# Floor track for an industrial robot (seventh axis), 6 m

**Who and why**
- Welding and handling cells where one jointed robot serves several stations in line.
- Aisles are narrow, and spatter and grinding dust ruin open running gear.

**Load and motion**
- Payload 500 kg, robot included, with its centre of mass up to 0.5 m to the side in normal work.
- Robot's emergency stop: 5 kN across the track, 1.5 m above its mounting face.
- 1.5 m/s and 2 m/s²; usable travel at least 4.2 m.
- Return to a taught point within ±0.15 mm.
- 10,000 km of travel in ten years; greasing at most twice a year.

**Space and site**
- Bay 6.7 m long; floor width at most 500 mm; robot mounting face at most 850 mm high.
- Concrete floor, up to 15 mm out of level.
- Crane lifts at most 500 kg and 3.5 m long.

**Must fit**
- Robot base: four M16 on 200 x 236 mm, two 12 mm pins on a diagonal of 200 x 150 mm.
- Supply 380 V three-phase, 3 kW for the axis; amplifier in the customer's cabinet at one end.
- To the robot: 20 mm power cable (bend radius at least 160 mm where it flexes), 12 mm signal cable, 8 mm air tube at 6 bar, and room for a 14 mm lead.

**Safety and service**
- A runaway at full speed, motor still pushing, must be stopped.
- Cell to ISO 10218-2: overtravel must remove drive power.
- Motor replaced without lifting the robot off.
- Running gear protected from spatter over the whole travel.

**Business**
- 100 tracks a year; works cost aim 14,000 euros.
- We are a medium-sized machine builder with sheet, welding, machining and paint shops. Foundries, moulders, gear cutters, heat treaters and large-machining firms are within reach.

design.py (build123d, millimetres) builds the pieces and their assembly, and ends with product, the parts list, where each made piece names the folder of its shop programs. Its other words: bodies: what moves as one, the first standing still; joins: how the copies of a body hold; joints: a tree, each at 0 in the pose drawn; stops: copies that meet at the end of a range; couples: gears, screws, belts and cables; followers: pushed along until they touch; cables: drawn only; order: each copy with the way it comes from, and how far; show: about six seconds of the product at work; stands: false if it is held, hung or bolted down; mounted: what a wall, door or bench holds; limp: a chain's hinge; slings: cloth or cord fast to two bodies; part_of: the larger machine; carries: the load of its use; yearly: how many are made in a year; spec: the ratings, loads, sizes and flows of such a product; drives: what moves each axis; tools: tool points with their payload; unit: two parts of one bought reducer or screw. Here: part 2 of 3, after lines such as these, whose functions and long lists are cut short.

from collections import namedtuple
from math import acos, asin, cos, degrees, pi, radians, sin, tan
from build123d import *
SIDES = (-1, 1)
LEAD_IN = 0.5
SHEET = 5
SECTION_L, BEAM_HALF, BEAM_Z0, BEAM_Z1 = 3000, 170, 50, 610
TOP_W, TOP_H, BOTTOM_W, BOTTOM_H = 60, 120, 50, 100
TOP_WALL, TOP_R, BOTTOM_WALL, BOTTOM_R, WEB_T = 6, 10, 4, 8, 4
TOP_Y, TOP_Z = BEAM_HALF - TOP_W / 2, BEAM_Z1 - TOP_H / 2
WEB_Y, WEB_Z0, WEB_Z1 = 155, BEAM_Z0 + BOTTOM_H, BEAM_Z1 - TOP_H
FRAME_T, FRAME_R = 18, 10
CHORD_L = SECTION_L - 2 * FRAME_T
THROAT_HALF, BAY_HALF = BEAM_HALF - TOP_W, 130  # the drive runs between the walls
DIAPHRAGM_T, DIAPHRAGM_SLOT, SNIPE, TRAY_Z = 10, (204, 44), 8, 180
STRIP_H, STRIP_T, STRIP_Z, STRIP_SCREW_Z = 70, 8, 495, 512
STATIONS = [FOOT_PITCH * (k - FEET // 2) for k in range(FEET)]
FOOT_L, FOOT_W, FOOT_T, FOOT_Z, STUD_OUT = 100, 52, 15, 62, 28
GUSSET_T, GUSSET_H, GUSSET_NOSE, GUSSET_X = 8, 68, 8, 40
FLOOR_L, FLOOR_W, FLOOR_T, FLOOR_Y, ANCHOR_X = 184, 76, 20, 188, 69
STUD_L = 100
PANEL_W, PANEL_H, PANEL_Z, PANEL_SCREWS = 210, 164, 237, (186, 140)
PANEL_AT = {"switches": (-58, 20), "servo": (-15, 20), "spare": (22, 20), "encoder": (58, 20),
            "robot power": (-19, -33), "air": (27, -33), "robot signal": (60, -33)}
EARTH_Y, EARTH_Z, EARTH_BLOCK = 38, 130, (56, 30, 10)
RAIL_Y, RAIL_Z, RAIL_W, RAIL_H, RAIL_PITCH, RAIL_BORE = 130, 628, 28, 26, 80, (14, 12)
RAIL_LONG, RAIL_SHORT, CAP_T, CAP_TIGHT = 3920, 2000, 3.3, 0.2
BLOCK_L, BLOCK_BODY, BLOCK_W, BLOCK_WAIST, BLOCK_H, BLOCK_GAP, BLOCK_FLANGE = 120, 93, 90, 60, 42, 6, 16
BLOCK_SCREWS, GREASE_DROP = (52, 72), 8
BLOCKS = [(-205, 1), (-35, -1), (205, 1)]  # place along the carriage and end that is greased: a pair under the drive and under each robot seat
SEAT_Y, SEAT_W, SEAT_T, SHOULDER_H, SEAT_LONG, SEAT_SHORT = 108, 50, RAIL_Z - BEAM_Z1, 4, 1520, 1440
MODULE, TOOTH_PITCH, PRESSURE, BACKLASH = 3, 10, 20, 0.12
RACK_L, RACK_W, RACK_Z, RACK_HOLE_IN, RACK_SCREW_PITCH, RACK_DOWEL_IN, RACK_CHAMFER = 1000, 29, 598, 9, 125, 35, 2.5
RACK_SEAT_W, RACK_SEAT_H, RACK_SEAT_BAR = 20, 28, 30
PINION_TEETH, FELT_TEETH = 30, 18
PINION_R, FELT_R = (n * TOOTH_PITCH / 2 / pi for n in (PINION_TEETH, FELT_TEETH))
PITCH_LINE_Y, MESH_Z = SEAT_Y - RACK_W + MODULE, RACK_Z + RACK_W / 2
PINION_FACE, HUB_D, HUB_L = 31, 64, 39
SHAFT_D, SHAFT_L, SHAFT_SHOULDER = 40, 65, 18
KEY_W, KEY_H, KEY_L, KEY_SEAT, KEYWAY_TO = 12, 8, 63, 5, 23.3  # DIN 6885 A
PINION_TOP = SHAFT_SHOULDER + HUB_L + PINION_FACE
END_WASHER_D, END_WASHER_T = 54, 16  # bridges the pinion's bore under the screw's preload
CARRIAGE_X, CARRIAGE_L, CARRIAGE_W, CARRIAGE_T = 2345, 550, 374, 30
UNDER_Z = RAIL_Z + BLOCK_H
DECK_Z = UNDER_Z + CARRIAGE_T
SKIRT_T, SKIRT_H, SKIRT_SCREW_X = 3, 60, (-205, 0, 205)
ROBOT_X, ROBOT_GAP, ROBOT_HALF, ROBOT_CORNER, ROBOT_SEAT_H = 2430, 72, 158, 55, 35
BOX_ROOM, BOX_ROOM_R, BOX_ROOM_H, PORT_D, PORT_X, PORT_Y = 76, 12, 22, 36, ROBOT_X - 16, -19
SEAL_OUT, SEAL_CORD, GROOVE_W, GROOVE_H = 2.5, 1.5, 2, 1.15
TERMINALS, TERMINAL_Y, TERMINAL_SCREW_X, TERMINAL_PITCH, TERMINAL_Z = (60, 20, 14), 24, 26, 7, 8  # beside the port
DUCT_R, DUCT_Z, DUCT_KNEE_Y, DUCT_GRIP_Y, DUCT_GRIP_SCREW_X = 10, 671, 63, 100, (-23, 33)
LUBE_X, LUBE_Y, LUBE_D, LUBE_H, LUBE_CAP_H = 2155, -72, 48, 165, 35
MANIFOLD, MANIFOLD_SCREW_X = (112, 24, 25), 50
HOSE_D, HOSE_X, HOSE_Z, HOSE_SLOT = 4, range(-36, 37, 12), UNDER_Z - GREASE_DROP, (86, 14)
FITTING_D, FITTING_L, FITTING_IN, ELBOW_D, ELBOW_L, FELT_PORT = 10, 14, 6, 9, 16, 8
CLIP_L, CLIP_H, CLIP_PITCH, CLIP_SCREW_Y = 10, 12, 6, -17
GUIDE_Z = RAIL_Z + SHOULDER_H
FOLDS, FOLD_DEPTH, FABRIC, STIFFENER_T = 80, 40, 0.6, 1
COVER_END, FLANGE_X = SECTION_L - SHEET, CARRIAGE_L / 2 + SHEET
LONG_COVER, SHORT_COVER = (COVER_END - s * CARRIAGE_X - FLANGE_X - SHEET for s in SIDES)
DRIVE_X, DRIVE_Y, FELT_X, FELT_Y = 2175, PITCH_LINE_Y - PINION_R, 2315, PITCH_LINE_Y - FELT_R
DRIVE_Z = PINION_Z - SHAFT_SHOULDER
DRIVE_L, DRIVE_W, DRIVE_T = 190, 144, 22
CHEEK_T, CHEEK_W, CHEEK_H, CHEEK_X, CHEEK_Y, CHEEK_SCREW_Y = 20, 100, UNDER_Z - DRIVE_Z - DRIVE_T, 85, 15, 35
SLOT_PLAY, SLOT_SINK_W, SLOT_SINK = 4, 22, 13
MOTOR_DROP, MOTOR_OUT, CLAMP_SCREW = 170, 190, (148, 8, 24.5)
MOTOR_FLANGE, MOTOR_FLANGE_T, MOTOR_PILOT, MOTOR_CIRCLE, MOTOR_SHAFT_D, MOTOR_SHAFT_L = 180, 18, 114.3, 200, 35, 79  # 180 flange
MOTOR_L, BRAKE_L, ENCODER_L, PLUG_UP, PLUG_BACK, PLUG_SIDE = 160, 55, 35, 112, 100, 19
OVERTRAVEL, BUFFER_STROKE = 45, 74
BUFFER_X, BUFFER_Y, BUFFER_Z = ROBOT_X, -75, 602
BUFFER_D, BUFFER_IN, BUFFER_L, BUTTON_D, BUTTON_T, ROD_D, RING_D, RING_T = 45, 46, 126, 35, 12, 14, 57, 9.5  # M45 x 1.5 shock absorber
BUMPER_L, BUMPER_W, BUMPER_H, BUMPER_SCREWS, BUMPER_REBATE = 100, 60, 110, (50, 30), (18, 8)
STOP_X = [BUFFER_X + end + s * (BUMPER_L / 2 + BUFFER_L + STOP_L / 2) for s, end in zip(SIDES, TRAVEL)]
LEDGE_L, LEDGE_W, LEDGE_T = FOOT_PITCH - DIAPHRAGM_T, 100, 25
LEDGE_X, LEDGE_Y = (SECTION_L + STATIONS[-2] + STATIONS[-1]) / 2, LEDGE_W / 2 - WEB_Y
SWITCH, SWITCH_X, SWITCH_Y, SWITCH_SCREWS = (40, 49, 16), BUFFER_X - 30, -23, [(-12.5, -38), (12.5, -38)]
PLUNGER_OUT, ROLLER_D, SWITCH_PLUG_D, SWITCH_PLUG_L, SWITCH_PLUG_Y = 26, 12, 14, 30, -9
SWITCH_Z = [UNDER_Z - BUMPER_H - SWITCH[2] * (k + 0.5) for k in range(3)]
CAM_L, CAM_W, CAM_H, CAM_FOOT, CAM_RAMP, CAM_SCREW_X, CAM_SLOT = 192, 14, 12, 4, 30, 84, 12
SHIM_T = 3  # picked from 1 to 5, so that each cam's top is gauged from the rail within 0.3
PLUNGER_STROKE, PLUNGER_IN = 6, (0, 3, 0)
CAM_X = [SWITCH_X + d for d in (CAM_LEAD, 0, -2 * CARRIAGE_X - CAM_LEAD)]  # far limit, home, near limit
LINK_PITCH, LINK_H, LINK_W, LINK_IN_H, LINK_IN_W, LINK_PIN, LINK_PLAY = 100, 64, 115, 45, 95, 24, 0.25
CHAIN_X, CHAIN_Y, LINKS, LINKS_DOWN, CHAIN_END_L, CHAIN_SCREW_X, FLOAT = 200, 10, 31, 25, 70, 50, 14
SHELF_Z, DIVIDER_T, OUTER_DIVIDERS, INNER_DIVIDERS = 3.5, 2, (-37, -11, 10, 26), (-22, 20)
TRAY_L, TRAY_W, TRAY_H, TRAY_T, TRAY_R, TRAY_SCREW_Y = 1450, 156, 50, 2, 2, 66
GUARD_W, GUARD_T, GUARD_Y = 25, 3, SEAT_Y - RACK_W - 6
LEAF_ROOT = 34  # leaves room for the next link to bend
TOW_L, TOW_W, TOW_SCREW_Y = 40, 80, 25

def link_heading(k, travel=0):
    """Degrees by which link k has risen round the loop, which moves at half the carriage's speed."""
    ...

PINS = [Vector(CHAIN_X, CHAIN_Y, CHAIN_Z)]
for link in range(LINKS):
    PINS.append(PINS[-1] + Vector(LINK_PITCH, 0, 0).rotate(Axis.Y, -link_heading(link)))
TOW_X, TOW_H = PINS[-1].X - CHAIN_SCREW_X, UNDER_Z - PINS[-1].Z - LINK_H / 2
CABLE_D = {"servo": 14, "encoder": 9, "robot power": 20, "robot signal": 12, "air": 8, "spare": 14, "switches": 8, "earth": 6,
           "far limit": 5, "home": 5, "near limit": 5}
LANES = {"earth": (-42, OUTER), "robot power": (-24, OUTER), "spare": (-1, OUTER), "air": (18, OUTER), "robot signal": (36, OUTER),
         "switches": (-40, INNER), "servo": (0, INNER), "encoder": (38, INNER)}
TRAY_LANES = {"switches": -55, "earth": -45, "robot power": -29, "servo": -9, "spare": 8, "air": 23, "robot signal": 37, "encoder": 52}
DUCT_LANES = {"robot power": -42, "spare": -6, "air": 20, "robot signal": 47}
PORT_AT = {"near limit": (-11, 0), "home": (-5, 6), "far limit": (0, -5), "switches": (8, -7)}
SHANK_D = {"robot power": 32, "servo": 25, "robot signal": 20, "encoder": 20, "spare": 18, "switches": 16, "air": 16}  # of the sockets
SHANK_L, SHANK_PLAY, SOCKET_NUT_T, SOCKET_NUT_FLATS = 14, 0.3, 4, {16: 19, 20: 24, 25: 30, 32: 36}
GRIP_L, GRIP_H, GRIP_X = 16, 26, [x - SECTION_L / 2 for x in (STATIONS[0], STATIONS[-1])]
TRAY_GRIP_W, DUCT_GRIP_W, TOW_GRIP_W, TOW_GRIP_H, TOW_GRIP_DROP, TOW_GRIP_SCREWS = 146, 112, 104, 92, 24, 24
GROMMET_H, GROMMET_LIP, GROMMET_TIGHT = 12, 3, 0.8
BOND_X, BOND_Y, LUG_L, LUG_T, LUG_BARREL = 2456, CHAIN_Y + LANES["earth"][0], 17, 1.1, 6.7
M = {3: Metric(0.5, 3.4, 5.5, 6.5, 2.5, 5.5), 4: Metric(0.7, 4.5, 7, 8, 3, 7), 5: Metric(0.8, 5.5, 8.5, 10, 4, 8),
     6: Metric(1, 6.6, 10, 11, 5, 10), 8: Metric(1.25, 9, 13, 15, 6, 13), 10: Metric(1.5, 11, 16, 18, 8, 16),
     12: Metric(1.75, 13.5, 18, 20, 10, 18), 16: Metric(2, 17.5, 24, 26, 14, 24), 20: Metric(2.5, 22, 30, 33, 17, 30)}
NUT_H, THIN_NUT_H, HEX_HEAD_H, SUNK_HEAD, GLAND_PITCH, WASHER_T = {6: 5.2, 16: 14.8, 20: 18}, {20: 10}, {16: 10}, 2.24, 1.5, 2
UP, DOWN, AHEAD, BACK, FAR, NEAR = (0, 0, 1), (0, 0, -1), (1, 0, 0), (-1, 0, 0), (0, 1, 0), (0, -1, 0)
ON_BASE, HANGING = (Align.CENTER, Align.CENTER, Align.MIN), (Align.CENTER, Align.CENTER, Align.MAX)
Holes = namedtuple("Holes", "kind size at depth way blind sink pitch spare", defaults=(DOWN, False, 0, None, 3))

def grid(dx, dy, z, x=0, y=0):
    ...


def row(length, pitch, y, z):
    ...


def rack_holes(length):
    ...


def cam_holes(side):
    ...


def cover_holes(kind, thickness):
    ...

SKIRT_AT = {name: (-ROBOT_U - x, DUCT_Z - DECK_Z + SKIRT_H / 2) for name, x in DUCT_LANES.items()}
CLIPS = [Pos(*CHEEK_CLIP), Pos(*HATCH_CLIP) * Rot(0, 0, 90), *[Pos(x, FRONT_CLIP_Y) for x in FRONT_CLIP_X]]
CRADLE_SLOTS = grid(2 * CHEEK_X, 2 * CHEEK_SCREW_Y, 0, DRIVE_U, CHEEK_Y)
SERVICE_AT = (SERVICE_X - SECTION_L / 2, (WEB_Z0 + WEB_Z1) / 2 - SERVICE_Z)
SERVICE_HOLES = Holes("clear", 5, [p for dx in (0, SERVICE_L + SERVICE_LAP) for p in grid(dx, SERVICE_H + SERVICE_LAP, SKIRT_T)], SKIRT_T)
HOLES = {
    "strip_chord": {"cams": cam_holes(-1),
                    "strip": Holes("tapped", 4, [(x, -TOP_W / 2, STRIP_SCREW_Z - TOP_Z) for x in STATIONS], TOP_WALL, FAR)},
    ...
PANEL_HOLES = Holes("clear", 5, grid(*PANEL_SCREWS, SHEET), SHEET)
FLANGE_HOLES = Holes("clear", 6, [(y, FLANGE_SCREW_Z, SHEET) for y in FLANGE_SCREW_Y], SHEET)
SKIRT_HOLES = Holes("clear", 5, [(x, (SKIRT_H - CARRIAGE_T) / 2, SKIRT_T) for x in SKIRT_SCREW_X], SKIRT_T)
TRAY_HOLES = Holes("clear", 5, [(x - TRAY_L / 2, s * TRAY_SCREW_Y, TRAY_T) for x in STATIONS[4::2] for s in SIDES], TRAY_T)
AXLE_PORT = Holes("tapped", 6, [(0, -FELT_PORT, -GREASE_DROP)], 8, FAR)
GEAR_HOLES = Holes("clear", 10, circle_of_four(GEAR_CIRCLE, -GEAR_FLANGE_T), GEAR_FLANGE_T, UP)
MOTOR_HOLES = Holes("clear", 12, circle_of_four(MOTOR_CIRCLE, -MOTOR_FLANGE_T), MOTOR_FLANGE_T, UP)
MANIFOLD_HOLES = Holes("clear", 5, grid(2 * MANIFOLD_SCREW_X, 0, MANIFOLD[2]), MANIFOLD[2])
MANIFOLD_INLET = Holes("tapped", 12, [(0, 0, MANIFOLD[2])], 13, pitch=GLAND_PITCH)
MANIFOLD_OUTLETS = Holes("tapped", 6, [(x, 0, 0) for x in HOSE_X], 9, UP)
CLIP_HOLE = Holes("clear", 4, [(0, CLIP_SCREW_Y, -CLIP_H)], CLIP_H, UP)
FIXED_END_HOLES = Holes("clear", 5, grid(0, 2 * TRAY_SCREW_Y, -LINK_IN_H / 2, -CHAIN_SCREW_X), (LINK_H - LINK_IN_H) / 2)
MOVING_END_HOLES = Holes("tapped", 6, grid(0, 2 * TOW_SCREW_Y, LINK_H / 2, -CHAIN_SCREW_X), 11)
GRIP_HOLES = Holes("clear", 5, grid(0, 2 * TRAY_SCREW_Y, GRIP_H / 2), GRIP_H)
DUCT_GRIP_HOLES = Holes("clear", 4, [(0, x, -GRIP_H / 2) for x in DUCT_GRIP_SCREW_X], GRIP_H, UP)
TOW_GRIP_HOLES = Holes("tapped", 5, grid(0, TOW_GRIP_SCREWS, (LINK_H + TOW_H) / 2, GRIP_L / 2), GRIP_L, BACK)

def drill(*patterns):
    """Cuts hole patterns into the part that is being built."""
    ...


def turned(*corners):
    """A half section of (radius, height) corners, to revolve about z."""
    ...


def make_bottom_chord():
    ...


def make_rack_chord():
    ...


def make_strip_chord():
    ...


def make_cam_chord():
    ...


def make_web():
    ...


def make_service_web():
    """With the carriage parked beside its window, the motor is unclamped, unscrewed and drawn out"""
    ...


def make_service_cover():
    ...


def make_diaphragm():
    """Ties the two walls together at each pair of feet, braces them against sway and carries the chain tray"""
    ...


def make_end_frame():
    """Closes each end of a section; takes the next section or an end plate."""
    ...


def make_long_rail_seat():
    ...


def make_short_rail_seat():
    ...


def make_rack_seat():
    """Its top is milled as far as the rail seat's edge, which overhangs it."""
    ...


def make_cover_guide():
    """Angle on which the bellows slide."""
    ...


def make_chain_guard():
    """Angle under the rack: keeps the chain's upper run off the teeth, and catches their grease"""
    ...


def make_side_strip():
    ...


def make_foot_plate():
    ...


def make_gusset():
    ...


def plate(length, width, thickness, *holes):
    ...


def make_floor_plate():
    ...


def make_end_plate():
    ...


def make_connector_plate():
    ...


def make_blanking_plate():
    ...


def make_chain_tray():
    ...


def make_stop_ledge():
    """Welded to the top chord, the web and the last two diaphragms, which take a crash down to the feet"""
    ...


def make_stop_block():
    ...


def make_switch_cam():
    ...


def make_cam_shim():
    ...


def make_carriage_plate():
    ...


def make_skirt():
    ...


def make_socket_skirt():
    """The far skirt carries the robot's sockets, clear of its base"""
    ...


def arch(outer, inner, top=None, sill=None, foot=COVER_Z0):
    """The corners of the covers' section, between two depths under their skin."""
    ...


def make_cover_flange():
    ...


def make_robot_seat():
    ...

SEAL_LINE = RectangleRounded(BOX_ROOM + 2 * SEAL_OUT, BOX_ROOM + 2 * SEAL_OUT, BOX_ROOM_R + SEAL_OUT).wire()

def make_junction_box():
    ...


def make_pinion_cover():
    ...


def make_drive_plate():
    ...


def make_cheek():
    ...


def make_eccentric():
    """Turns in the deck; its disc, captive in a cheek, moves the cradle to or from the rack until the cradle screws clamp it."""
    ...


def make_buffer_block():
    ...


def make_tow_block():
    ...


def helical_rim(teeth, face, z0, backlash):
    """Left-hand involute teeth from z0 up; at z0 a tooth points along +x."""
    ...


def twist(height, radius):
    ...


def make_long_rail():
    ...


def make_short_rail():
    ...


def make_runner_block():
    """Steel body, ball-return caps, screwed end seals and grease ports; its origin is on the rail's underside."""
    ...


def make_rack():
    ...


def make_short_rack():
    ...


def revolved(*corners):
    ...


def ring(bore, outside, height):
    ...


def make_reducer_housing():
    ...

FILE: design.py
def make_key():
    with BuildPart() as part:
        with BuildSketch(Plane.YZ):
            SlotOverall(KEY_L, KEY_W, rotation=90)
        extrude(amount=KEY_H)
    return part.part


def make_servo_housing():
    """Flange on z = 0, body below it, two angled plugs on its +y side."""
    with BuildPart() as part:
        with BuildSketch():
            RectangleRounded(MOTOR_FLANGE, MOTOR_FLANGE, 12)
        extrude(amount=-MOTOR_FLANGE_T)
        with BuildSketch():
            Rectangle(MOTOR_FLANGE - 4, MOTOR_FLANGE - 4)
            with GridLocations(MOTOR_FLANGE, MOTOR_FLANGE, 2, 2):
                RectangleRounded(66, 66, 14, mode=Mode.SUBTRACT)
        extrude(amount=-MOTOR_L)
        Cylinder(MOTOR_PILOT / 2, 3.2, align=ON_BASE)
        for side in SIDES:
            with Locations((side * PLUG_SIDE, PLUG_UP, -PLUG_BACK)):
                Cylinder(14, 30, align=HANGING)
            with Locations((side * PLUG_SIDE, PLUG_UP + 15, -PLUG_BACK - 25)):
                Box(30, 40, 30, align=(Align.CENTER, Align.MAX, Align.MAX))
        revolve(turned((0, -MOTOR_L), (40, -MOTOR_L), (40, -140), (78, -140), (78, -24), (40, -24), (40, -4), (20.1, -4), (20.1, 4), (0, 4)),
                Axis.Z, mode=Mode.SUBTRACT)
        drill(MOTOR_HOLES)
    return part.part


def make_servo_stator():
    return revolved((46, -120), (52, -120), (52, -134), (72, -134), (72, -120), (78, -120), (78, -44), (72, -44), (72, -30), (52, -30), (52, -44), (46, -44))


def make_servo_rotor():
    """Shaft with magnet pack, brake disc and code disc."""
    shaft = MOTOR_SHAFT_D / 2 - 0.005
    return revolved((0, -234), (30, -234), (30, -232), (8, -232), (8, -178), (58, -178), (58, -170), (19.98, -170), (19.98, -141.9), (24, -141.9),
                    (24, -120), (45, -120), (45, -44), (24, -44), (24, -22.1), (19.98, -22.1), (19.98, 3), (shaft, 3),
                    (shaft, MOTOR_SHAFT_L - 1), (shaft - 1, MOTOR_SHAFT_L), (0, MOTOR_SHAFT_L))


def make_servo_brake():
    return revolved((10, -BRAKE_L), (75, -BRAKE_L), (75, 0), (30, 0), (30, -9.8), (61, -9.8), (61, -18.2), (10, -18.2))


def make_servo_encoder():
    return revolved((0, -ENCODER_L), (50, -ENCODER_L), (55, 5 - ENCODER_L), (55, 0), (34, 0), (34, -20), (0, -20))


def make_felt_axle():
    """Grease enters at a side port and leaves under the felt."""
    drop, outlet = UNDER_Z - RACK_Z, MESH_Z - UNDER_Z
    with BuildPart() as part:
        revolve(turned((0, -drop - 4), (10, -drop - 4), (10, -drop - 0.3), (5.95, -drop - 0.3), (5.95, RACK_W - drop + 0.3),
                       (10, RACK_W - drop + 0.3), (10, 0), (5, 0), (5, 15), (0, 15)), Axis.Z)
        with Locations((0, -FELT_PORT)):
            Box(20, 5, 2 * GREASE_DROP, align=(Align.CENTER, Align.MAX, Align.MAX), mode=Mode.SUBTRACT)
        with Locations((0, 0, outlet)):
            Cylinder(1.5, -outlet - GREASE_DROP, align=ON_BASE, mode=Mode.SUBTRACT)
            Cylinder(1, 12, rotation=(90, 0, 0), mode=Mode.SUBTRACT)
        drill(AXLE_PORT)
    return part.part


def make_felt_pinion():
    with BuildPart() as part:
        add(helical_rim(FELT_TEETH, RACK_W, 0, BACKLASH))
        Hole(6)
    return part.part


def make_grease_distributor():
    with BuildPart() as part:
        Box(*MANIFOLD, align=ON_BASE)
        with Locations((0, 0, 10)):
            Cylinder(2.5, HOSE_X[-1] - HOSE_X[0] + 8, rotation=(0, 90, 0), mode=Mode.SUBTRACT)
        drill(MANIFOLD_HOLES, MANIFOLD_INLET, MANIFOLD_OUTLETS)
    return part.part


def make_hose_fitting():
    r = FITTING_D / 2
    return revolved((1.25, -FITTING_IN), (3, -FITTING_IN), (3, 0), (r, 0), (r, FITTING_L), (HOSE_D / 2, FITTING_L), (HOSE_D / 2, 2), (1.25, 2))


def make_hose_elbow():
    """Swivel fitting; the hose enters from +x."""
    r = ELBOW_D / 2
    with BuildPart() as part:
        revolve(turned((0, -FITTING_IN), (3, -FITTING_IN), (3, 0), (r, 0), (r, ELBOW_D), (0, ELBOW_D)), Axis.Z)
        with Locations(Plane((ELBOW_L, 0, r), z_dir=AHEAD)):
            Cylinder(r - 0.5, ELBOW_L, align=HANGING)
            CounterBoreHole(1, HOSE_D / 2, ELBOW_L - r, ELBOW_L)
        drill(Holes("drilled", 2.5, [(0, 0, -FITTING_IN)], FITTING_IN + r + 1.5, UP))
    return part.part


def make_hose_clip():
    with BuildPart() as part:
        with Locations((0, (CLIP_PITCH + CLIP_SCREW_Y) / 2)):
            Box(CLIP_L, CLIP_PITCH - CLIP_SCREW_Y + CLIP_L, CLIP_H, align=HANGING)
        drill(CLIP_HOLE, Holes("drilled", HOSE_D, [(CLIP_L / 2, k * CLIP_PITCH, -GREASE_DROP) for k in (-1, 0, 1)], CLIP_L, BACK))
    return part.part


def make_grease_cartridge():
    return revolved((0, -9), (6, -9), (6, 0), (11, 0), (11, 10), (LUBE_D / 2, 30), (LUBE_D / 2, LUBE_H), (0, LUBE_H))


def make_lubricator_head():
    return revolved((0, 0), (LUBE_D / 2 - 1, 0), (LUBE_D / 2 - 1, LUBE_CAP_H - 4), (LUBE_D / 2 - 5, LUBE_CAP_H), (0, LUBE_CAP_H))


def make_shock_absorber():
    """Threaded body; the button sinks flush in its nose, which is the hard stop."""
    r, nose, floor = BUFFER_D / 2, BUFFER_L - BUTTON_T, BUFFER_L - 2 * BUFFER_STROKE
    return revolved((0, -BUFFER_IN), (r - 1, -BUFFER_IN), (r, 1 - BUFFER_IN), (r, BUFFER_L), (BUTTON_D / 2 + 0.5, BUFFER_L),
                    (BUTTON_D / 2 + 0.5, nose), (ROD_D / 2, nose), (ROD_D / 2, floor), (0, floor))


def make_absorber_rod():
    rod, tip, tail = ROD_D / 2 - 0.03, BUFFER_L + BUFFER_STROKE, BUFFER_L - BUFFER_STROKE + 1
    return revolved((0, tail), (rod, tail), (rod, tip - BUTTON_T), (BUTTON_D / 2, tip - BUTTON_T), (BUTTON_D / 2, tip - 1), (BUTTON_D / 2 - 1, tip), (0, tip))


def make_absorber_nut():
    with BuildPart() as part:
        with BuildSketch():
            Circle(RING_D / 2)
            Circle(BUFFER_D / 2, mode=Mode.SUBTRACT)
            with PolarLocations(RING_D / 2, 4):
                Rectangle(5, 6, mode=Mode.SUBTRACT)
        extrude(amount=RING_T)
    return part.part


def make_limit_switch():
    """With its lead's M12 plug in place."""
    with BuildPart() as part:
        Box(*SWITCH, align=(Align.CENTER, Align.MAX, Align.CENTER))
        with Locations(Plane((-SWITCH[0] / 2, SWITCH_PLUG_Y, 0), z_dir=BACK)):
            Cylinder(SWITCH_PLUG_D / 2, SWITCH_PLUG_L, align=ON_BASE)
        drill(Holes("drilled", 10, [(0, -SWITCH[1], 0)], 24, FAR), Holes("clear", 5, [(*p, SWITCH[2] / 2) for p in SWITCH_SCREWS], SWITCH[2]))
    return part.part


def make_switch_plunger():
    roller = PLUNGER_OUT - ROLLER_D / 2
    with BuildPart() as part:
        with Locations(Plane((0, -roller, 0), z_dir=FAR)):
            Cylinder(4.97, roller + 20, align=ON_BASE)
        with Locations((0, -roller)):
            Cylinder(ROLLER_D / 2, 5)
    return part.part


def chain_collar(x0, x1):
    """Side plates and cross bars of the chain between two places along it."""
    with Locations(((x0 + x1) / 2, 0)):
        Box(x1 - x0, LINK_W, LINK_H)
        Box(x1 - x0, LINK_IN_W, LINK_IN_H, mode=Mode.SUBTRACT)


def chain_leaves(x, root, outer, rise=0):
    """The pair of round leaves at a pivot: outer ones with eyes, or inner ones with pins."""
    leaf = (LINK_W - LINK_IN_W) / 4 - 0.2
    for side in SIDES:
        with Locations(Plane.XZ.offset(side * ((LINK_W - leaf) if outer else (LINK_IN_W + leaf)) / 2)):
            with Locations(((x + root) / 2, 0)):
                Box(abs(x - root), LINK_H, leaf)
            with Locations((x, 0)):
                Cylinder(LINK_H / 2, leaf)
            if not outer:
                with Locations((x, 0, side * leaf / 2)):
                    Cylinder(LINK_PIN / 2, 2 * leaf)
            elif rise:
                with Locations((x, rise / 2)):
                    Box(LINK_PIN + 4 * LINK_PLAY, LINK_PIN + rise, leaf, mode=Mode.SUBTRACT)
            else:
                with Locations((x, 0)):
                    Cylinder(LINK_PIN / 2 + LINK_PLAY, leaf, mode=Mode.SUBTRACT)


def make_chain_link():
    with BuildPart() as part:
        chain_collar(LEAF_ROOT, LINK_PITCH - LEAF_ROOT)
        with BuildSketch(Plane.YZ.offset(LINK_PITCH / 2)):  # a shelf and dividers give each cable a lane of its own
            with Locations((0, SHELF_Z)):
                Rectangle(LINK_IN_W, DIVIDER_T)
            for side, dividers in zip(SIDES, (OUTER_DIVIDERS, INNER_DIVIDERS)):
                with Locations(*[(y, (SHELF_Z + side * LINK_IN_H / 2) / 2) for y in dividers]):
                    Rectangle(DIVIDER_T, LINK_IN_H / 2 - side * SHELF_Z)
        extrude(amount=8, both=True)
        chain_leaves(0, LEAF_ROOT, True)
        chain_leaves(LINK_PITCH, LINK_PITCH - LEAF_ROOT, False)
    return part.part


def make_chain_fixed_end():
    with BuildPart() as part:
        chain_collar(-CHAIN_END_L, -LEAF_ROOT)
        chain_leaves(0, -LEAF_ROOT, False)
        with Locations((-CHAIN_SCREW_X, 0, -LINK_H / 2)):
            Box(28, TRAY_GRIP_W, FIXED_END_HOLES.depth, align=ON_BASE)
        drill(FIXED_END_HOLES)
    return part.part


def make_chain_moving_end():
    """Its eyes are upright slots, so that the upper run floats as the links go round the loop."""
    with BuildPart() as part:
        chain_collar(-CHAIN_END_L, -LEAF_ROOT)
        chain_leaves(0, -LEAF_ROOT, True, FLOAT)
        with Locations((-CHAIN_SCREW_X, 0, LINK_H / 2)):
            Box(28, LINK_IN_W, MOVING_END_HOLES.depth, align=HANGING)
        drill(MOVING_END_HOLES)
    return part.part


def bellows(length):
    """Pleated fabric with a PVC stiffener in each fold, under flat spatter lamellas, which overlap and are drawn as one skin"""
    step = (length - 2 * FABRIC) / (2 * FOLDS)
    crease = ((FOLD_DEPTH - FABRIC) ** 2 - step**2) ** 0.5  # the folds grow shallow as they open

    def fold(k):
        depth = crease if k % 2 else FABRIC / 2
        return Wire.make_polygon([(FABRIC + step * k, y, z) for y, z in arch(depth, depth + FABRIC)])

    with BuildPart() as part:
        with BuildSketch(Plane.YZ):
            Polygon(*arch(0, FABRIC), align=None)
        extrude(amount=length, dir=AHEAD)
        with BuildSketch(Plane.YZ, Plane.YZ.offset(length - FABRIC)):
            Polygon(*arch(0, FOLD_DEPTH), align=None)
        extrude(amount=FABRIC, dir=AHEAD)
        with BuildSketch(*[Plane.YZ.offset(FABRIC + 2 * step * k - STIFFENER_T / 2) for k in range(1, FOLDS)]):
            Polygon(*arch(FABRIC / 4, FOLD_DEPTH, foot=GUIDE_Z), align=None)
        extrude(amount=STIFFENER_T, dir=AHEAD)
        add(Solid.make_loft([fold(k) for k in range(2 * FOLDS + 1)], ruled=True), clean=False)
    return part.part


def make_long_bellows():
    return bellows(LONG_COVER)


def make_short_bellows():
    return bellows(SHORT_COVER)


def socket(name, keys=1):
    """Round keyed panel socket, with its shank through z = 0."""
    r = SHANK_D[name] / 2
    with BuildPart() as part:
        revolve(turned((0, -SHANK_L), (r, -SHANK_L), (r, 0), (r - 1, 0), (r - 1, 12), (r - 3, 12), (r - 3, 5), (0, 5)), Axis.Z)
        with BuildSketch():
            RegularPolygon(r + 2, 6, major_radius=False)
        extrude(amount=4)
        with Locations((0, 0, 5)), PolarLocations(r - 3, keys, 90, 210):
            Box(2, 2, 7, align=ON_BASE)
    return part.part


def make_air_coupling():
    r, tube = SHANK_D["air"] / 2, CABLE_D["air"] / 2
    with BuildPart() as part:
        revolve(turned((0, -SHANK_L), (r, -SHANK_L), (r, 0), (r - 1, 0), (r - 1, 12), (0, 12)), Axis.Z)
        with BuildSketch():
            RegularPolygon(r + 2, 6, major_radius=False)
        extrude(amount=4)
        Hole(tube)
    return part.part


def make_spare_plug():
    r = (SHANK_D["spare"] + SHANK_PLAY + GROMMET_TIGHT) / 2
    return revolved((0, -8), (r - 1, -8), (r, -6), (r, 0), (r + 1.5, 0), (r + 1.5, 2), (0, 2))


def make_terminal_strip():
    """Six ways; both entries of each face the port."""
    with BuildPart() as part:
        Box(*TERMINALS, align=ON_BASE)
        entries = [p for s in SIDES for p in row(6 * TERMINAL_PITCH, TERMINAL_PITCH, -TERMINALS[1] / 2, TERMINAL_Z + 2 * s)]
        drill(Holes("clear", 4, grid(2 * TERMINAL_SCREW_X, 0, TERMINALS[2]), TERMINALS[2]), Holes("drilled", 2.5, entries, 8, FAR))
    return part.part


def make_earth_terminal():
    return plate(*EARTH_BLOCK, Holes("clear", 6, [(0, 0, EARTH_BLOCK[2])], EARTH_BLOCK[2]))


def make_earth_lug():
    with BuildPart() as part:
        with BuildSketch():
            Circle(5.5)
            Rectangle(5, LUG_L - 7, align=(Align.CENTER, Align.MIN))
            Circle(3.25, mode=Mode.SUBTRACT)
        extrude(amount=LUG_T)
        with Locations(Plane((0, LUG_L, LUG_BARREL / 2 + 0.1), z_dir=NEAR)):
            Cylinder(LUG_BARREL / 2, 8, align=ON_BASE)
    return part.part


def cable_clamp(width, height, drop, holes, lanes):
    """Split block that squeezes a rubber insert round each cable, drawn as one piece"""
    with BuildPart() as part:
        with Locations((0, 0, -drop)):
            Box(GRIP_L, width, height, align=ON_BASE)
        drill(holes, *[Holes("drilled", CABLE_D[name], [(GRIP_L / 2, *at)], GRIP_L, BACK) for name, at in lanes.items()])
    return part.part


def make_tray_cable_clamp():
    return cable_clamp(TRAY_GRIP_W, GRIP_H, GRIP_H / 2, GRIP_HOLES, {name: (y, 0) for name, y in TRAY_LANES.items()})


def make_tow_cable_clamp():
    return cable_clamp(TOW_GRIP_W, TOW_GRIP_H, TOW_GRIP_DROP, TOW_GRIP_HOLES, {name: (y, -tier) for name, (y, tier) in LANES.items()})


def make_duct_cable_clamp():
    return cable_clamp(DUCT_GRIP_W, GRIP_H, GRIP_H / 2, DUCT_GRIP_HOLES, {name: (x, 0) for name, x in DUCT_LANES.items()})


def make_port_grommet():
    r, lip = (PORT_D + GROMMET_TIGHT) / 2, PORT_D / 2 + GROMMET_LIP
    ribs = [corner for z in range(0, GROMMET_H, 4) for corner in ((PORT_D / 2, z + 1), (r, z + 1), (PORT_D / 2, z + 4))]
    with BuildPart() as part:
        revolve(turned((0, -GROMMET_LIP), (lip, -GROMMET_LIP), (lip, 0), (PORT_D / 2, 0), *ribs, (0, GROMMET_H)), Axis.Z)
        drill(*[Holes("drilled", CABLE_D[name], [(*at, GROMMET_H)], GROMMET_H + GROMMET_LIP) for name, at in PORT_AT.items()])
    return part.part


def make_box_seal():
    with BuildPart() as part:
        with BuildSketch(Plane(SEAL_LINE @ 0, z_dir=SEAL_LINE % 0)):
            Circle(SEAL_CORD / 2)
        sweep(path=SEAL_LINE)
    return part.part


def socket_nut(thread):
    with BuildPart() as part:
        with BuildSketch():
            RegularPolygon(SOCKET_NUT_FLATS[thread] / 2, 6, major_radius=False)
            Circle(thread / 2, mode=Mode.SUBTRACT)
        extrude(amount=SOCKET_NUT_T)
    return part.part


def make_robot_socket_nut():
    return socket_nut(32)


def make_power_socket_nut():
    return socket_nut(25)


def make_signal_socket_nut():
    return socket_nut(20)


def make_small_socket_nut():
    return socket_nut(16)


def make_rail_cap():
    r = (RAIL_BORE[0] + CAP_TIGHT) / 2
    return revolved((0, 0), (r - LEAD_IN, 0), (r, LEAD_IN), (r, CAP_T), (0, CAP_T))


def make_power_socket():
    return socket("servo")


def make_signal_socket():
    return socket("encoder")


def make_switch_socket():
    return socket("switches")


def make_robot_inlet():
    return socket("robot power")


def make_robot_socket():
    return socket("robot power")


def make_feedback_socket():
    return socket("robot signal", keys=3)


def make_output_bearing():
    return ring(50, 90, 22)


def make_rotor_bearing():
    return ring(40, 80, 18)


def make_anchor_bolt():
    """Drawn as far as the floor; the rest of it is in the concrete"""
    return make_fastener(f"ISO4017 M16x{FLOOR_T}")


def make_fastener(name):
    """A standard screw, nut, washer, stud or dowel from its designation."""
    standard, size = name.split()
    d, length = [int(n) for n in (size.lstrip("M") + "x0").split("x")][:2]
    r, m = d / 2, M[d]
    shank = [(0, -length), (r - 0.6, -length), (r, 0.6 - length)]
    if standard == "ISO2338":
        return revolved((0, 0), (0.8 * r, 0), (r, 0.2 * r), (r, length - 0.2 * r), (0.8 * r, length), (0, length))
    if standard == "ISO7089":
        return ring(d + 0.5, 2 * d, WASHER_T)
    if standard == "ROD":
        return revolved(*shank, (r, 0), (0, 0))
    with BuildPart() as part:
        if standard in ("ISO4017", "ISO4032", "ISO4035"):
            high = {"ISO4017": HEX_HEAD_H, "ISO4032": NUT_H, "ISO4035": THIN_NUT_H}[standard][d]
            with BuildSketch():
                RegularPolygon(m.flats / 2, 6, major_radius=False)
            extrude(amount=high)
            land, rim, ease = 0.48 * m.flats, 0.6 * m.flats, 0.07 * m.flats
            revolve(turned((0, 0), (land, 0), (rim, ease), (rim, high - ease), (land, high), (0, high)), Axis.Z, mode=Mode.INTERSECT)
            if length:
                revolve(turned(*shank, (r, 0), (0, 0)), Axis.Z)
            else:
                Hole(r)
        else:
            dome = {4: 3.8, 5: 4.75, 6: 5.25}.get(d, d)
            head, key = {"ISO4762": ([(r, 0), (m.head / 2, 0), (m.head / 2, 0.9 * d), (0.45 * m.head, d)], m.key),
                         "ISO7380": ([(r, 0), (dome, 0), (dome, 0.08 * d), (0.9 * dome, 0.22 * d), (0.42 * dome, 0.55 * d)], 0.6 * d),
                         "ISO10642": ([(r, r - SUNK_HEAD * r), (SUNK_HEAD * r, 0)], 0.6 * d)}[standard]
            top = head[-1][1]
            revolve(turned(*shank, *head, (0, top)), Axis.Z)
            with BuildSketch(Plane.XY.offset(top)):
                RegularPolygon(key / 2, 6, major_radius=False)
            extrude(amount=-0.7 * key, mode=Mode.SUBTRACT)
    return part.part


# ---------------------------------------------------------------- places
def mouths(places, holes, lift=0):
    """Where a screw's head bears in each hole of a pattern, on each copy."""
    return [place * Plane(p, z_dir=-Vector(holes.way)).location * Pos(0, 0, lift - holes.sink) for place in places for p in holes.at]


def across(x):
    """Stands a plate across the track, from x toward the far end."""
    return Plane.YZ.offset(x).location


HALF_TURNS = [Rot(0, 0, 180), Rot(0, 0, 0)]
SECTIONS = [Pos(s * SECTION_L / 2, 0, 0) for s in SIDES]
WALLS = [section * turn for section in SECTIONS for turn in HALF_TURNS]
FOOT_AT = [wall * Pos(x, 0, 0) for wall in WALLS for x in STATIONS]
STUD_AT = [foot * Pos(0, BEAM_HALF + STUD_OUT, 0) for foot in FOOT_AT]
CARRIAGE, DRIVE, ROBOT = Pos(CARRIAGE_X, 0, UNDER_Z), Pos(DRIVE_X, DRIVE_Y, DRIVE_Z), Pos(ROBOT_X, 0, DECK_Z)
CARRIAGE_ENDS = [Pos(CARRIAGE_X, 0, 0) * turn for turn in HALF_TURNS]
OUTPUT = DRIVE * Rot(0, 0, 90 + twist(PINION_FACE / 2, PINION_R))  # a tooth stands in a gap of the rack
INPUT = DRIVE * Pos(0, 0, -MOTOR_DROP)
MOTOR = INPUT * Plane((MOTOR_OUT, 0, 0), x_dir=NEAR, z_dir=BACK).location
LUBE, PANEL = Pos(LUBE_X, LUBE_Y, DECK_Z), across(-SECTION_L) * Pos(0, PANEL_Z)
BUMPER = Pos(BUFFER_X, BUFFER_Y, UNDER_Z - BUMPER_H)
ABSORBERS = [Plane((BUFFER_X + s * BUMPER_L / 2, BUFFER_Y, BUFFER_Z), z_dir=(s, 0, 0)).location for s in SIDES]
BOND = Plane((BOND_X, BOND_Y, UNDER_Z), x_dir=FAR, z_dir=DOWN).location
WEBS = [wall * Pos(0, WEB_Y, (WEB_Z0 + WEB_Z1) / 2) * Rot(-90, 0, 0) for wall in WALLS]
SKIRTS = [end * Pos(0, -CARRIAGE_W / 2, DECK_Z - SKIRT_H / 2) * Rot(90, 0, 0) for end in CARRIAGE_ENDS]
INLETS = {name: PANEL * Pos(*at) * Rot(180, 0, 0) for name, at in PANEL_AT.items()}
OUTLETS = {name: SKIRTS[0] * Pos(*at, SKIRT_T) for name, at in SKIRT_AT.items()}
INLET_NUT, OUTLET_NUT = (Pos(0, 0, -wall - SOCKET_NUT_T) for wall in (SHEET, SKIRT_T))
TRAY_GRIPS = [Vector(x, CHAIN_Y, TRAY_Z + TRAY_T + GRIP_H / 2) for x in GRIP_X]
TOW_GRIP = Vector(TOW_X - (TOW_L + GRIP_L) / 2, CHAIN_Y, PINS[-1].Z)
DECK = HOLES["carriage_plate"]

BASE_AT = {
    "Bottom chord": [wall * Pos(0, BEAM_HALF - BOTTOM_W / 2, BEAM_Z0 + BOTTOM_H / 2) for wall in WALLS],
    "Rack chord": [section * Pos(0, TOP_Y, TOP_Z) for section in SECTIONS],
    "Strip chord": [SECTIONS[0] * Pos(0, -TOP_Y, TOP_Z)],
    "Cam chord": [SECTIONS[1] * Pos(0, -TOP_Y, TOP_Z)],
    "Web": WEBS[:-1],
    "Service web": WEBS[-1:],
    "Service cover": [WEBS[-1] * Pos(*SERVICE_AT, WEB_T)],
    "Diaphragm": [section * across(x - DIAPHRAGM_T / 2) for section in SECTIONS for x in STATIONS],
    "End frame": [wall * across(CHORD_L / 2) for wall in WALLS],
    "Long rail seat": [Pos(s * SEAT_LONG / 2, 0, BEAM_Z1) * turn * Pos(0, SEAT_Y) for s in SIDES for turn in HALF_TURNS],
    "Short rail seat": [Pos(s * (SEAT_LONG + SEAT_SHORT / 2), 0, BEAM_Z1) * turn * Pos(0, SEAT_Y) for s in SIDES for turn in HALF_TURNS],
    "Rack seat": [Pos(p) for p in row(2 * SECTION_L, RACK_L, THROAT_HALF - RACK_SEAT_W / 2, RACK_Z - RACK_SEAT_H)],
    "Cover guide": [wall * Pos(0, SEAT_Y + SEAT_W, GUIDE_Z) * Rot(0, 180, 0) for wall in WALLS],
    "Chain guard": [section * Pos(0, GUARD_Y, RACK_Z - RACK_SEAT_H - GUARD_T) for section in SECTIONS],
    "Stop ledge": [Pos(s * LEDGE_X, LEDGE_Y, WEB_Z1 - LEDGE_T) for s in SIDES],
    "Foot plate": [foot * Pos(0, BEAM_HALF, FOOT_Z) for foot in FOOT_AT],
    "Gusset": [foot * Pos(0, BEAM_HALF, FOOT_Z + FOOT_T) * across(s * GUSSET_X - GUSSET_T / 2) for foot in FOOT_AT for s in SIDES],
    "Floor plate": [foot * Pos(0, FLOOR_Y) for foot in FOOT_AT],
    "Levelling stud": [stud * Pos(0, 0, STUD_L) for stud in STUD_AT],
    "Jam nut": [stud * Pos(0, 0, FLOOR_T) for stud in STUD_AT],  # preloads the stud in its floor plate
    "Levelling nut": [stud * Pos(0, 0, FOOT_Z - NUT_H[20]) for stud in STUD_AT],
    "Lock nut": [stud * Pos(0, 0, FOOT_Z + FOOT_T) for stud in STUD_AT],
    "End plate": [turn * across(SECTION_L) for turn in HALF_TURNS],
    "Connector plate": [PANEL],
    "Blanking plate": [HALF_TURNS[0] * PANEL],
    "Earth terminal": [HALF_TURNS[0] * across(SECTION_L) * Pos(EARTH_Y, EARTH_Z)],
    "Side strip": [SECTIONS[0] * Pos(0, -BEAM_HALF, STRIP_Z) * Rot(90, 0, 0)],
    "Chain tray": [section * Pos(0, CHAIN_Y, TRAY_Z) * turn * Pos(TRAY_L / 2, 0) for section in SECTIONS for turn in HALF_TURNS],
    "Stop block": [Pos(x, BUFFER_Y, WEB_Z1) for x in STOP_X],
    "Cam shim": [Pos(x, -THROAT_HALF, z) * Rot(-90, 0, 0) for x, z in zip(CAM_X, SWITCH_Z)],
    "Switch cam": [Pos(x, SHIM_T - THROAT_HALF, z) for x, z in zip(CAM_X, SWITCH_Z)],
    "Long rail": [Pos(RAIL_SHORT / 2, s * RAIL_Y, RAIL_Z) for s in SIDES],
    "Short rail": [Pos(-RAIL_LONG / 2, s * RAIL_Y, RAIL_Z) for s in SIDES],
    "Rack": [Pos(p) for p in row(2 * SECTION_L - RACK_L, RACK_L, SEAT_Y, RACK_Z)],  # the middle one bridges the splice
    "Short rack": [Pos(s * (SECTION_L - RACK_L / 4), SEAT_Y, RACK_Z) for s in SIDES],
    "Chain fixed end": [Pos(PINS[0])],
    "Tray cable clamp": [Pos(p) for p in TRAY_GRIPS],
}
RAIL_HOLE_AT = [Pos(p) for s in SIDES for p in row(RAIL_LONG + RAIL_SHORT, RAIL_PITCH, s * RAIL_Y, RAIL_Z + RAIL_H)]
SPLICE = BASE_AT["End frame"][1:2]
LUGS = [frame * Pos(EARTH_Y, EARTH_Z) * Rot(0, 180, 0) for frame in BASE_AT["End frame"][:3]]  # near end, then both sides of the splice
BASE_AT |= {
    "Anchor bolt": mouths(BASE_AT["Floor plate"], HOLES["floor_plate"]["anchors"]),
    "Splice bolt": mouths(SPLICE, HOLES["end_frame"]["splice"], FRAME_T),
    "Splice nut": mouths(SPLICE, HOLES["end_frame"]["splice"], -FRAME_T - NUT_H[16]),
    "Splice dowel": mouths(SPLICE, HOLES["end_frame"]["dowels"], -FRAME_T),
    "Rail screw": [hole * Pos(0, 0, -RAIL_BORE[1]) for hole in RAIL_HOLE_AT],
    "Rail cap": [hole * Pos(0, 0, -CAP_T) for hole in RAIL_HOLE_AT],
    "Rack screw": mouths(BASE_AT["Rack"], rack_holes(RACK_L)) + mouths(BASE_AT["Short rack"], rack_holes(RACK_L // 2)),
    "Rack dowel": mouths(BASE_AT["Rack seat"], HOLES["rack_seat"]["dowels"], -12),
    "End plate screw": mouths(BASE_AT["End plate"], HOLES["end_plate"]["frame"]),
    "Bellows end screw": mouths(BASE_AT["End plate"], HOLES["end_plate"]["cover"]),
    "Panel screw": mouths([PANEL, *BASE_AT["Blanking plate"]], PANEL_HOLES),
    "Power socket": [INLETS["servo"]],
    "Signal socket": [INLETS["encoder"]],
    "Switch socket": [INLETS["switches"]],
    "Robot inlet": [INLETS["robot power"]],
    "Earth screw": [BASE_AT["Earth terminal"][0] * Pos(0, 0, EARTH_BLOCK[2])],
    "Power socket nut": [INLETS["servo"] * INLET_NUT],
    "Earth nut": [LUGS[0] * Pos(0, 0, LUG_T)],
    "Strap screw": [lug * Pos(0, 0, LUG_T) for lug in LUGS[1:]],
    "Tray clamp screw": mouths(BASE_AT["Tray cable clamp"], GRIP_HOLES),
    "Strip screw": mouths(BASE_AT["Side strip"], HOLES["side_strip"]["screws"]),
    "Tray screw": [p for p in mouths(BASE_AT["Chain tray"], TRAY_HOLES) if round(p.position.X) not in (CHAIN_X - CHAIN_SCREW_X, *GRIP_X)],
    "Chain screw": mouths(BASE_AT["Chain fixed end"], FIXED_END_HOLES),
    "Stop screw": mouths(BASE_AT["Stop block"], HOLES["stop_block"]["screws"]),
    "Stop dowel": mouths(BASE_AT["Stop block"], HOLES["stop_block"]["dowel"], -18),
    "Service screw": mouths(BASE_AT["Service cover"], SERVICE_HOLES),
    "Cam screw": [p for name, s in (("Cam chord", 1), ("Strip chord", -1)) for p in mouths(BASE_AT[name], cam_holes(s), SHIM_T + CAM_FOOT)],
}
CARRIAGE_AT = {
    "Carriage plate": [CARRIAGE],
    "Runner block": [Pos(CARRIAGE_X + x, s * RAIL_Y, RAIL_Z) * HALF_TURNS[end > 0] for x, end in BLOCKS for s in SIDES],
    "Hose elbow": [Plane((CARRIAGE_X + x + end * BLOCK_L / 2, s * RAIL_Y, HOSE_Z), x_dir=(0, -s, 0), z_dir=(end, 0, 0)).location
                   for x, end in BLOCKS for s in SIDES],
    "Hose clip": [clip * Pos(0, 0, UNDER_Z) for clip in CLIPS],
    "Skirt": SKIRTS[1:],
    "Socket skirt": SKIRTS[:1],
    "Cover flange": [end * across(CARRIAGE_L / 2) for end in CARRIAGE_ENDS],
    "Robot seat": [ROBOT * turn for turn in HALF_TURNS],
    "Junction box": [ROBOT],
    "Terminal strip": [ROBOT * Pos(0, TERMINAL_Y)],
    "Pinion cover": [Pos(DRIVE_X, DRIVE_Y, DECK_Z)],
    "Drive plate": [DRIVE],
    "Cheek": [Pos(DRIVE_X + s * CHEEK_X, CHEEK_Y, DRIVE_Z + DRIVE_T) for s in SIDES],
    "Eccentric": [Pos(DRIVE_X + s * CHEEK_X, CHEEK_Y, UNDER_Z) for s in SIDES],
    "Reducer housing": [DRIVE],
    "Output bearing": [DRIVE * Pos(0, 0, z) for z in (-65, -17)],
    "Servo housing": [MOTOR],
    "Servo stator": [MOTOR],
    "Rotor bearing": [MOTOR * Pos(0, 0, z) for z in (-MOTOR_L, -22)],
    "Servo brake": [MOTOR * Pos(0, 0, -MOTOR_L)],
    "Servo encoder": [MOTOR * Pos(0, 0, -MOTOR_L - BRAKE_L)],
    "Felt axle": [Pos(FELT_X, FELT_Y, UNDER_Z)],
    "Grease distributor": [LUBE],
    "Grease cartridge": [LUBE * Pos(0, 0, MANIFOLD[2])],
    "Lubricator head": [LUBE * Pos(0, 0, MANIFOLD[2] + LUBE_H)],
    "Buffer block": [BUMPER],
    "Shock absorber": ABSORBERS,
    "Absorber nut": ABSORBERS,
    "Limit switch": [Pos(SWITCH_X, SWITCH_Y, z) for z in SWITCH_Z],
    "Tow block": [Pos(TOW_X, CHAIN_Y, UNDER_Z - TOW_H)],
    "Chain moving end": [Pos(PINS[-1])],
    "Tow cable clamp": [Pos(TOW_GRIP)],
    "Duct cable clamp": [Pos(ROBOT_X, DUCT_GRIP_Y, DUCT_Z) * Rot(0, 0, -90)],
    "Port grommet": [Pos(PORT_X, PORT_Y, UNDER_Z)],
    "Box seal": [ROBOT * Pos(0, 0, GROOVE_H / 2)],
}
CARRIAGE_AT |= {
    "Block screw": mouths([CARRIAGE], DECK["blocks"]),
    "Skirt screw": mouths(SKIRTS, SKIRT_HOLES),
    "Flange screw": mouths(CARRIAGE_AT["Cover flange"], FLANGE_HOLES),
    "Bellows screw": [p * Rot(180, 0, 0) for p in mouths(CARRIAGE_AT["Cover flange"], cover_holes("clear", 0))],
    "Seat screw": mouths(CARRIAGE_AT["Robot seat"], HOLES["robot_seat"]["screws"]),
    "Seat dowel": mouths([CARRIAGE], DECK["dowels"], -13),
    "Box screw": mouths([ROBOT], HOLES["junction_box"]["screws"]),
    "Robot pin": mouths(CARRIAGE_AT["Robot seat"], HOLES["robot_seat"]["pin"], -18),
    "Robot socket": [OUTLETS["robot power"]],
    "Terminal screw": mouths([CARRIAGE], DECK["terminals"], TERMINALS[2]),
    "Bonding screw": mouths([CARRIAGE], DECK["bond"], LUG_T),
    "Cover screw": mouths(CARRIAGE_AT["Pinion cover"], HOLES["pinion_cover"]["screws"]),
    "Cheek screw": mouths([DRIVE], HOLES["drive_plate"]["cheeks"]),
    "Cheek dowel": mouths([DRIVE], HOLES["drive_plate"]["dowels"], -DRIVE_T - 10),
    "Cradle washer": [CARRIAGE * Pos(x, y, CARRIAGE_T - SLOT_SINK) for x, y, _ in CRADLE_SLOTS],
    "Cradle screw": [CARRIAGE * Pos(x, y, CARRIAGE_T - SLOT_SINK + WASHER_T) for x, y, _ in CRADLE_SLOTS],
    "Hose fitting": mouths([LUBE], MANIFOLD_OUTLETS) + mouths(CARRIAGE_AT["Felt axle"], AXLE_PORT),
    "Clip screw": mouths(CARRIAGE_AT["Hose clip"], CLIP_HOLE),
    "Duct clamp screw": mouths(CARRIAGE_AT["Duct cable clamp"], DUCT_GRIP_HOLES),
    "Buffer dowel": mouths([BUMPER], HOLES["buffer_block"]["dowels"], -15),
    "Reducer screw": mouths([DRIVE], GEAR_HOLES),
    "Servo screw": mouths([MOTOR], MOTOR_HOLES),
    "Distributor screw": mouths([LUBE], MANIFOLD_HOLES),
    "Buffer block screw": mouths([CARRIAGE], DECK["buffer"]),
    "Switch screw": mouths([BUMPER], HOLES["buffer_block"]["switches"], len(SWITCH_Z) * SWITCH[2]),
    "Tow screw": mouths([CARRIAGE], DECK["tow"]),
    "Tow clamp screw": mouths(CARRIAGE_AT["Tow block"], HOLES["tow_block"]["clamp"]),
}
OUTPUT_AT = {
    "Reducer output": [OUTPUT],
    "Pinion": [OUTPUT * Pos(0, 0, SHAFT_SHOULDER)],
    "Key": [OUTPUT * Pos(SHAFT_D / 2 - KEY_SEAT, 0, PINION_TOP - KEY_L / 2)],
    "End washer": [OUTPUT * Pos(0, 0, PINION_TOP)],
    "Pinion screw": [OUTPUT * Pos(0, 0, PINION_TOP + END_WASHER_T)],
}
ROTOR_AT = {"Servo rotor": [MOTOR], "Reducer input": [INPUT], "Clamp screw": [INPUT * Pos(CLAMP_SCREW) * Rot(-90, 0, 0)]}
AT = BASE_AT | CARRIAGE_AT | OUTPUT_AT | ROTOR_AT | {
    "Felt pinion": [Pos(FELT_X, FELT_Y, RACK_Z) * Rot(0, 0, 90 + twist(RACK_W / 2, FELT_R))],
    "Switch plunger": [switch * Pos(0, pressed - SWITCH[1]) for switch, pressed in zip(CARRIAGE_AT["Limit switch"], PLUNGER_IN)],
    "Absorber rod": ABSORBERS,
    "Earth lug": [*LUGS, BOND],
    # The last copy of each of these rides on the carriage
    "Feedback socket": [INLETS["robot signal"], OUTLETS["robot signal"]],
    "Air coupling": [INLETS["air"], OUTLETS["air"]],
    "Spare plug": [INLETS["spare"], OUTLETS["spare"]],
    "Robot socket nut": [INLETS["robot power"] * INLET_NUT, OUTLETS["robot power"] * OUTLET_NUT],
    "Signal socket nut": [INLETS["encoder"] * INLET_NUT, INLETS["robot signal"] * INLET_NUT, OUTLETS["robot signal"] * OUTLET_NUT],
    "Small socket nut": [INLETS["switches"] * INLET_NUT, INLETS["air"] * INLET_NUT, OUTLETS["air"] * OUTLET_NUT],
    "Chain link": [Pos(PINS[k]) * Rot(0, -link_heading(k), 0) for k in range(LINKS)],
    "Bellows frame": [turn * across(COVER_END) for turn in HALF_TURNS] + [end * across(FLANGE_X) for end in CARRIAGE_ENDS],
    "Long bellows": [Pos(-COVER_END, 0, 0)],
    "Short bellows": [Pos(COVER_END - SHORT_COVER, 0, 0)],
}

# Cap screws are grade 12.9; every screw on the carriage, drive, stops, cams and covers goes in with medium threadlocker.
# The pinion screw is tightened to 110 N m, with the hub's face and the shaft's shoulder dry.
FASTENERS = {
    "Levelling stud": f"ROD M20x{STUD_L}", "Jam nut": "ISO4035 M20", "Levelling nut": "ISO4032 M20", "Lock nut": "ISO4032 M20",
    "Splice bolt": "ISO4762 M16x55", "Splice nut": "ISO4032 M16", "Splice dowel": "ISO2338 16x36",
    "Rail screw": "ISO4762 M8x25", "Rack screw": "ISO4762 M8x35", "Rack dowel": "ISO2338 8x40",
    "End plate screw": "ISO10642 M12x30", "Bellows end screw": "ISO10642 M4x16", "Panel screw": "ISO7380 M5x10",
    "Earth screw": "ISO7380 M6x35", "Earth nut": "ISO4032 M6", "Strap screw": "ISO7380 M6x10", "Tray clamp screw": "ISO4762 M5x35",
    "Tow clamp screw": "ISO4762 M5x50", "Strip screw": "ISO10642 M4x16", "Tray screw": "ISO7380 M5x10", "Chain screw": "ISO4762 M5x20",
    "Stop screw": "ISO4762 M16x140", "Cam screw": "ISO7380 M4x16", "Block screw": "ISO4762 M10x30", "Skirt screw": "ISO7380 M5x10",
    "Flange screw": "ISO7380 M6x16", "Bellows screw": "ISO7380 M4x10", "Seat screw": "ISO4762 M12x45", "Seat dowel": "ISO2338 10x24",
    "Box screw": "ISO10642 M4x35", "Terminal screw": "ISO4762 M4x20", "Bonding screw": "ISO7380 M6x10", "Cover screw": "ISO4762 M6x20",
    "Cheek screw": "ISO4762 M10x40", "Cheek dowel": "ISO2338 10x24", "Cradle washer": "ISO7089 M10", "Cradle screw": "ISO4762 M10x35",
    "Stop dowel": "ISO2338 16x36", "Buffer dowel": "ISO2338 12x30", "Robot pin": "ISO2338 12x30", "Service screw": "ISO7380 M5x8",
    "Clip screw": "ISO4762 M4x20", "Duct clamp screw": "ISO4762 M4x35", "Reducer screw": "ISO4762 M10x35",
    "Servo screw": "ISO4762 M12x35", "Distributor screw": "ISO4762 M5x35", "Buffer block screw": "ISO4762 M12x40",
    "Switch screw": "ISO4762 M5x60", "Tow screw": "ISO4762 M6x80", "Pinion screw": "ISO4762 M12x45", "Clamp screw": "ISO4762 M8x25",
}


def copies(name, piece=None):
    piece = piece or make_fastener(FASTENERS[name])
    return [place * piece for place in AT[name]]


if __name__ == "__main__":
    assembly = Compound(children=[
        *copies("Bottom chord", make_bottom_chord()),  # Bottom chord
        *copies("Rack chord", make_rack_chord()),  # Rack chord
        *copies("Strip chord", make_strip_chord()),  # Strip chord
        *copies("Cam chord", make_cam_chord()),  # Cam chord
        *copies("Web", make_web()),  # Web
        *copies("Service web", make_service_web()),  # Service web
        *copies("Service cover", make_service_cover()),  # Service cover
        *copies("Service screw"),  # Service screw
        *copies("Diaphragm", make_diaphragm()),  # Diaphragm
        *copies("End frame", make_end_frame()),  # End frame
        *copies("Long rail seat", make_long_rail_seat()),  # Long rail seat
        *copies("Short rail seat", make_short_rail_seat()),  # Short rail seat
        *copies("Rack seat", make_rack_seat()),  # Rack seat
        *copies("Cover guide", make_cover_guide()),  # Cover guide
        *copies("Chain guard", make_chain_guard()),  # Chain guard
        *copies("Stop ledge", make_stop_ledge()),  # Stop ledge
        *copies("Foot plate", make_foot_plate()),  # Foot plate
        *copies("Gusset", make_gusset()),  # Gusset
        *copies("Floor plate", make_floor_plate()),  # Floor plate
        *copies("Levelling stud"),  # Levelling stud
        *copies("Jam nut"),  # Jam nut
        *copies("Levelling nut"),  # Levelling nut
        *copies("Lock nut"),  # Lock nut
        *copies("End plate", make_end_plate()),  # End plate
        *copies("Connector plate", make_connector_plate()),  # Connector plate
        *copies("Blanking plate", make_blanking_plate()),  # Blanking plate
        *copies("Earth terminal", make_earth_terminal()),  # Earth terminal
        *copies("Side strip", make_side_strip()),  # Side strip
        *copies("Chain tray", make_chain_tray()),  # Chain tray
        *copies("Stop block", make_stop_block()),  # Stop block
        *copies("Switch cam", make_switch_cam()),  # Switch cam
        *copies("Cam shim", make_cam_shim()),  # Cam shim
        *copies("Long rail", make_long_rail()),  # Long rail
        *copies("Short rail", make_short_rail()),  # Short rail
        *copies("Rack", make_rack()),  # Rack
        *copies("Short rack", make_short_rack()),  # Short rack
        *copies("Chain fixed end", make_chain_fixed_end()),  # Chain fixed end
        *copies("Anchor bolt", make_anchor_bolt()),  # Anchor bolt
        *copies("Splice bolt"),  # Splice bolt
        *copies("Splice nut"),  # Splice nut
        *copies("Splice dowel"),  # Splice dowel
        *copies("Rail screw"),  # Rail screw
        *copies("Rail cap", make_rail_cap()),  # Rail cap
        *copies("Rack screw"),  # Rack screw
        *copies("Rack dowel"),  # Rack dowel
        *copies("End plate screw"),  # End plate screw
        *copies("Bellows end screw"),  # Bellows end screw
        *copies("Panel screw"),  # Panel screw
        *copies("Power socket", make_power_socket()),  # Power socket
        *copies("Signal socket", make_signal_socket()),  # Signal socket
        *copies("Switch socket", make_switch_socket()),  # Switch socket
        *copies("Robot inlet", make_robot_inlet()),  # Robot inlet
        *copies("Feedback socket", make_feedback_socket()),  # Feedback socket
        *copies("Air coupling", make_air_coupling()),  # Air coupling
        *copies("Spare plug", make_spare_plug()),  # Spare plug
        *copies("Robot socket nut", make_robot_socket_nut()),  # Robot socket nut
        *copies("Power socket nut", make_power_socket_nut()),  # Power socket nut
        *copies("Signal socket nut", make_signal_socket_nut()),  # Signal socket nut
        *copies("Small socket nut", make_small_socket_nut()),  # Small socket nut
        *copies("Earth screw"),  # Earth screw
        *copies("Earth lug", make_earth_lug()),  # Earth lug
        *copies("Earth nut"),  # Earth nut
        *copies("Strap screw"),  # Strap screw
        *copies("Tray cable clamp", make_tray_cable_clamp()),  # Tray cable clamp
        *copies("Tray clamp screw"),  # Tray clamp screw
        *copies("Strip screw"),  # Strip screw
        *copies("Tray screw"),  # Tray screw
        *copies("Chain screw"),  # Chain screw
        *copies("Stop screw"),  # Stop screw
        *copies("Stop dowel"),  # Stop dowel
        *copies("Cam screw"),  # Cam screw
        *copies("Carriage plate", make_carriage_plate()),  # Carriage plate
        *copies("Runner block", make_runner_block()),  # Runner block
        *copies("Skirt", make_skirt()),  # Skirt
        *copies("Socket skirt", make_socket_skirt()),  # Socket skirt
        *copies("Cover flange", make_cover_flange()),  # Cover flange
        *copies("Robot seat", make_robot_seat()),  # Robot seat
        *copies("Junction box", make_junction_box()),  # Junction box
        *copies("Terminal strip", make_terminal_strip()),  # Terminal strip
        *copies("Pinion cover", make_pinion_cover()),  # Pinion cover
        *copies("Drive plate", make_drive_plate()),  # Drive plate
        *copies("Cheek", make_cheek()),  # Cheek
        *copies("Eccentric", make_eccentric()),  # Eccentric
        *copies("Reducer housing", make_reducer_housing()),  # Reducer housing
        *copies("Output bearing", make_output_bearing()),  # Output bearing
        *copies("Servo housing", make_servo_housing()),  # Servo housing
        *copies("Servo stator", make_servo_stator()),  # Servo stator
        *copies("Rotor bearing", make_rotor_bearing()),  # Rotor bearing
        *copies("Servo brake", make_servo_brake()),  # Servo brake
        *copies("Servo encoder", make_servo_encoder()),  # Servo encoder
        *copies("Felt axle", make_felt_axle()),  # Felt axle
        *copies("Grease distributor", make_grease_distributor()),  # Grease distributor
        *copies("Grease cartridge", make_grease_cartridge()),  # Grease cartridge
        *copies("Lubricator head", make_lubricator_head()),  # Lubricator head
        *copies("Hose fitting", make_hose_fitting()),  # Hose fitting
        *copies("Hose elbow", make_hose_elbow()),  # Hose elbow
        *copies("Hose clip", make_hose_clip()),  # Hose clip
        *copies("Clip screw"),  # Clip screw
        *copies("Buffer block", make_buffer_block()),  # Buffer block
        *copies("Shock absorber", make_shock_absorber()),  # Shock absorber
        *copies("Absorber rod", make_absorber_rod()),  # Absorber rod
        *copies("Absorber nut", make_absorber_nut()),  # Absorber nut
        *copies("Limit switch", make_limit_switch()),  # Limit switch
        *copies("Tow block", make_tow_block()),  # Tow block
        *copies("Chain moving end", make_chain_moving_end()),  # Chain moving end
        *copies("Block screw"),  # Block screw
        *copies("Skirt screw"),  # Skirt screw
        *copies("Flange screw"),  # Flange screw
        *copies("Bellows screw"),  # Bellows screw
        *copies("Seat screw"),  # Seat screw
        *copies("Seat dowel"),  # Seat dowel
        *copies("Robot pin"),  # Robot pin
        *copies("Box screw"),  # Box screw
        *copies("Robot socket", make_robot_socket()),  # Robot socket
        *copies("Terminal screw"),  # Terminal screw
        *copies("Bonding screw"),  # Bonding screw
        *copies("Cover screw"),  # Cover screw
        *copies("Cheek screw"),  # Cheek screw
        *copies("Cheek dowel"),  # Cheek dowel
        *copies("Cradle washer"),  # Cradle washer
        *copies("Cradle screw"),  # Cradle screw
        *copies("Reducer screw"),  # Reducer screw
        *copies("Servo screw"),  # Servo screw
        *copies("Distributor screw"),  # Distributor screw
        *copies("Buffer block screw"),  # Buffer block screw
        *copies("Buffer dowel"),  # Buffer dowel
        *copies("Switch screw"),  # Switch screw
        *copies("Tow screw"),  # Tow screw
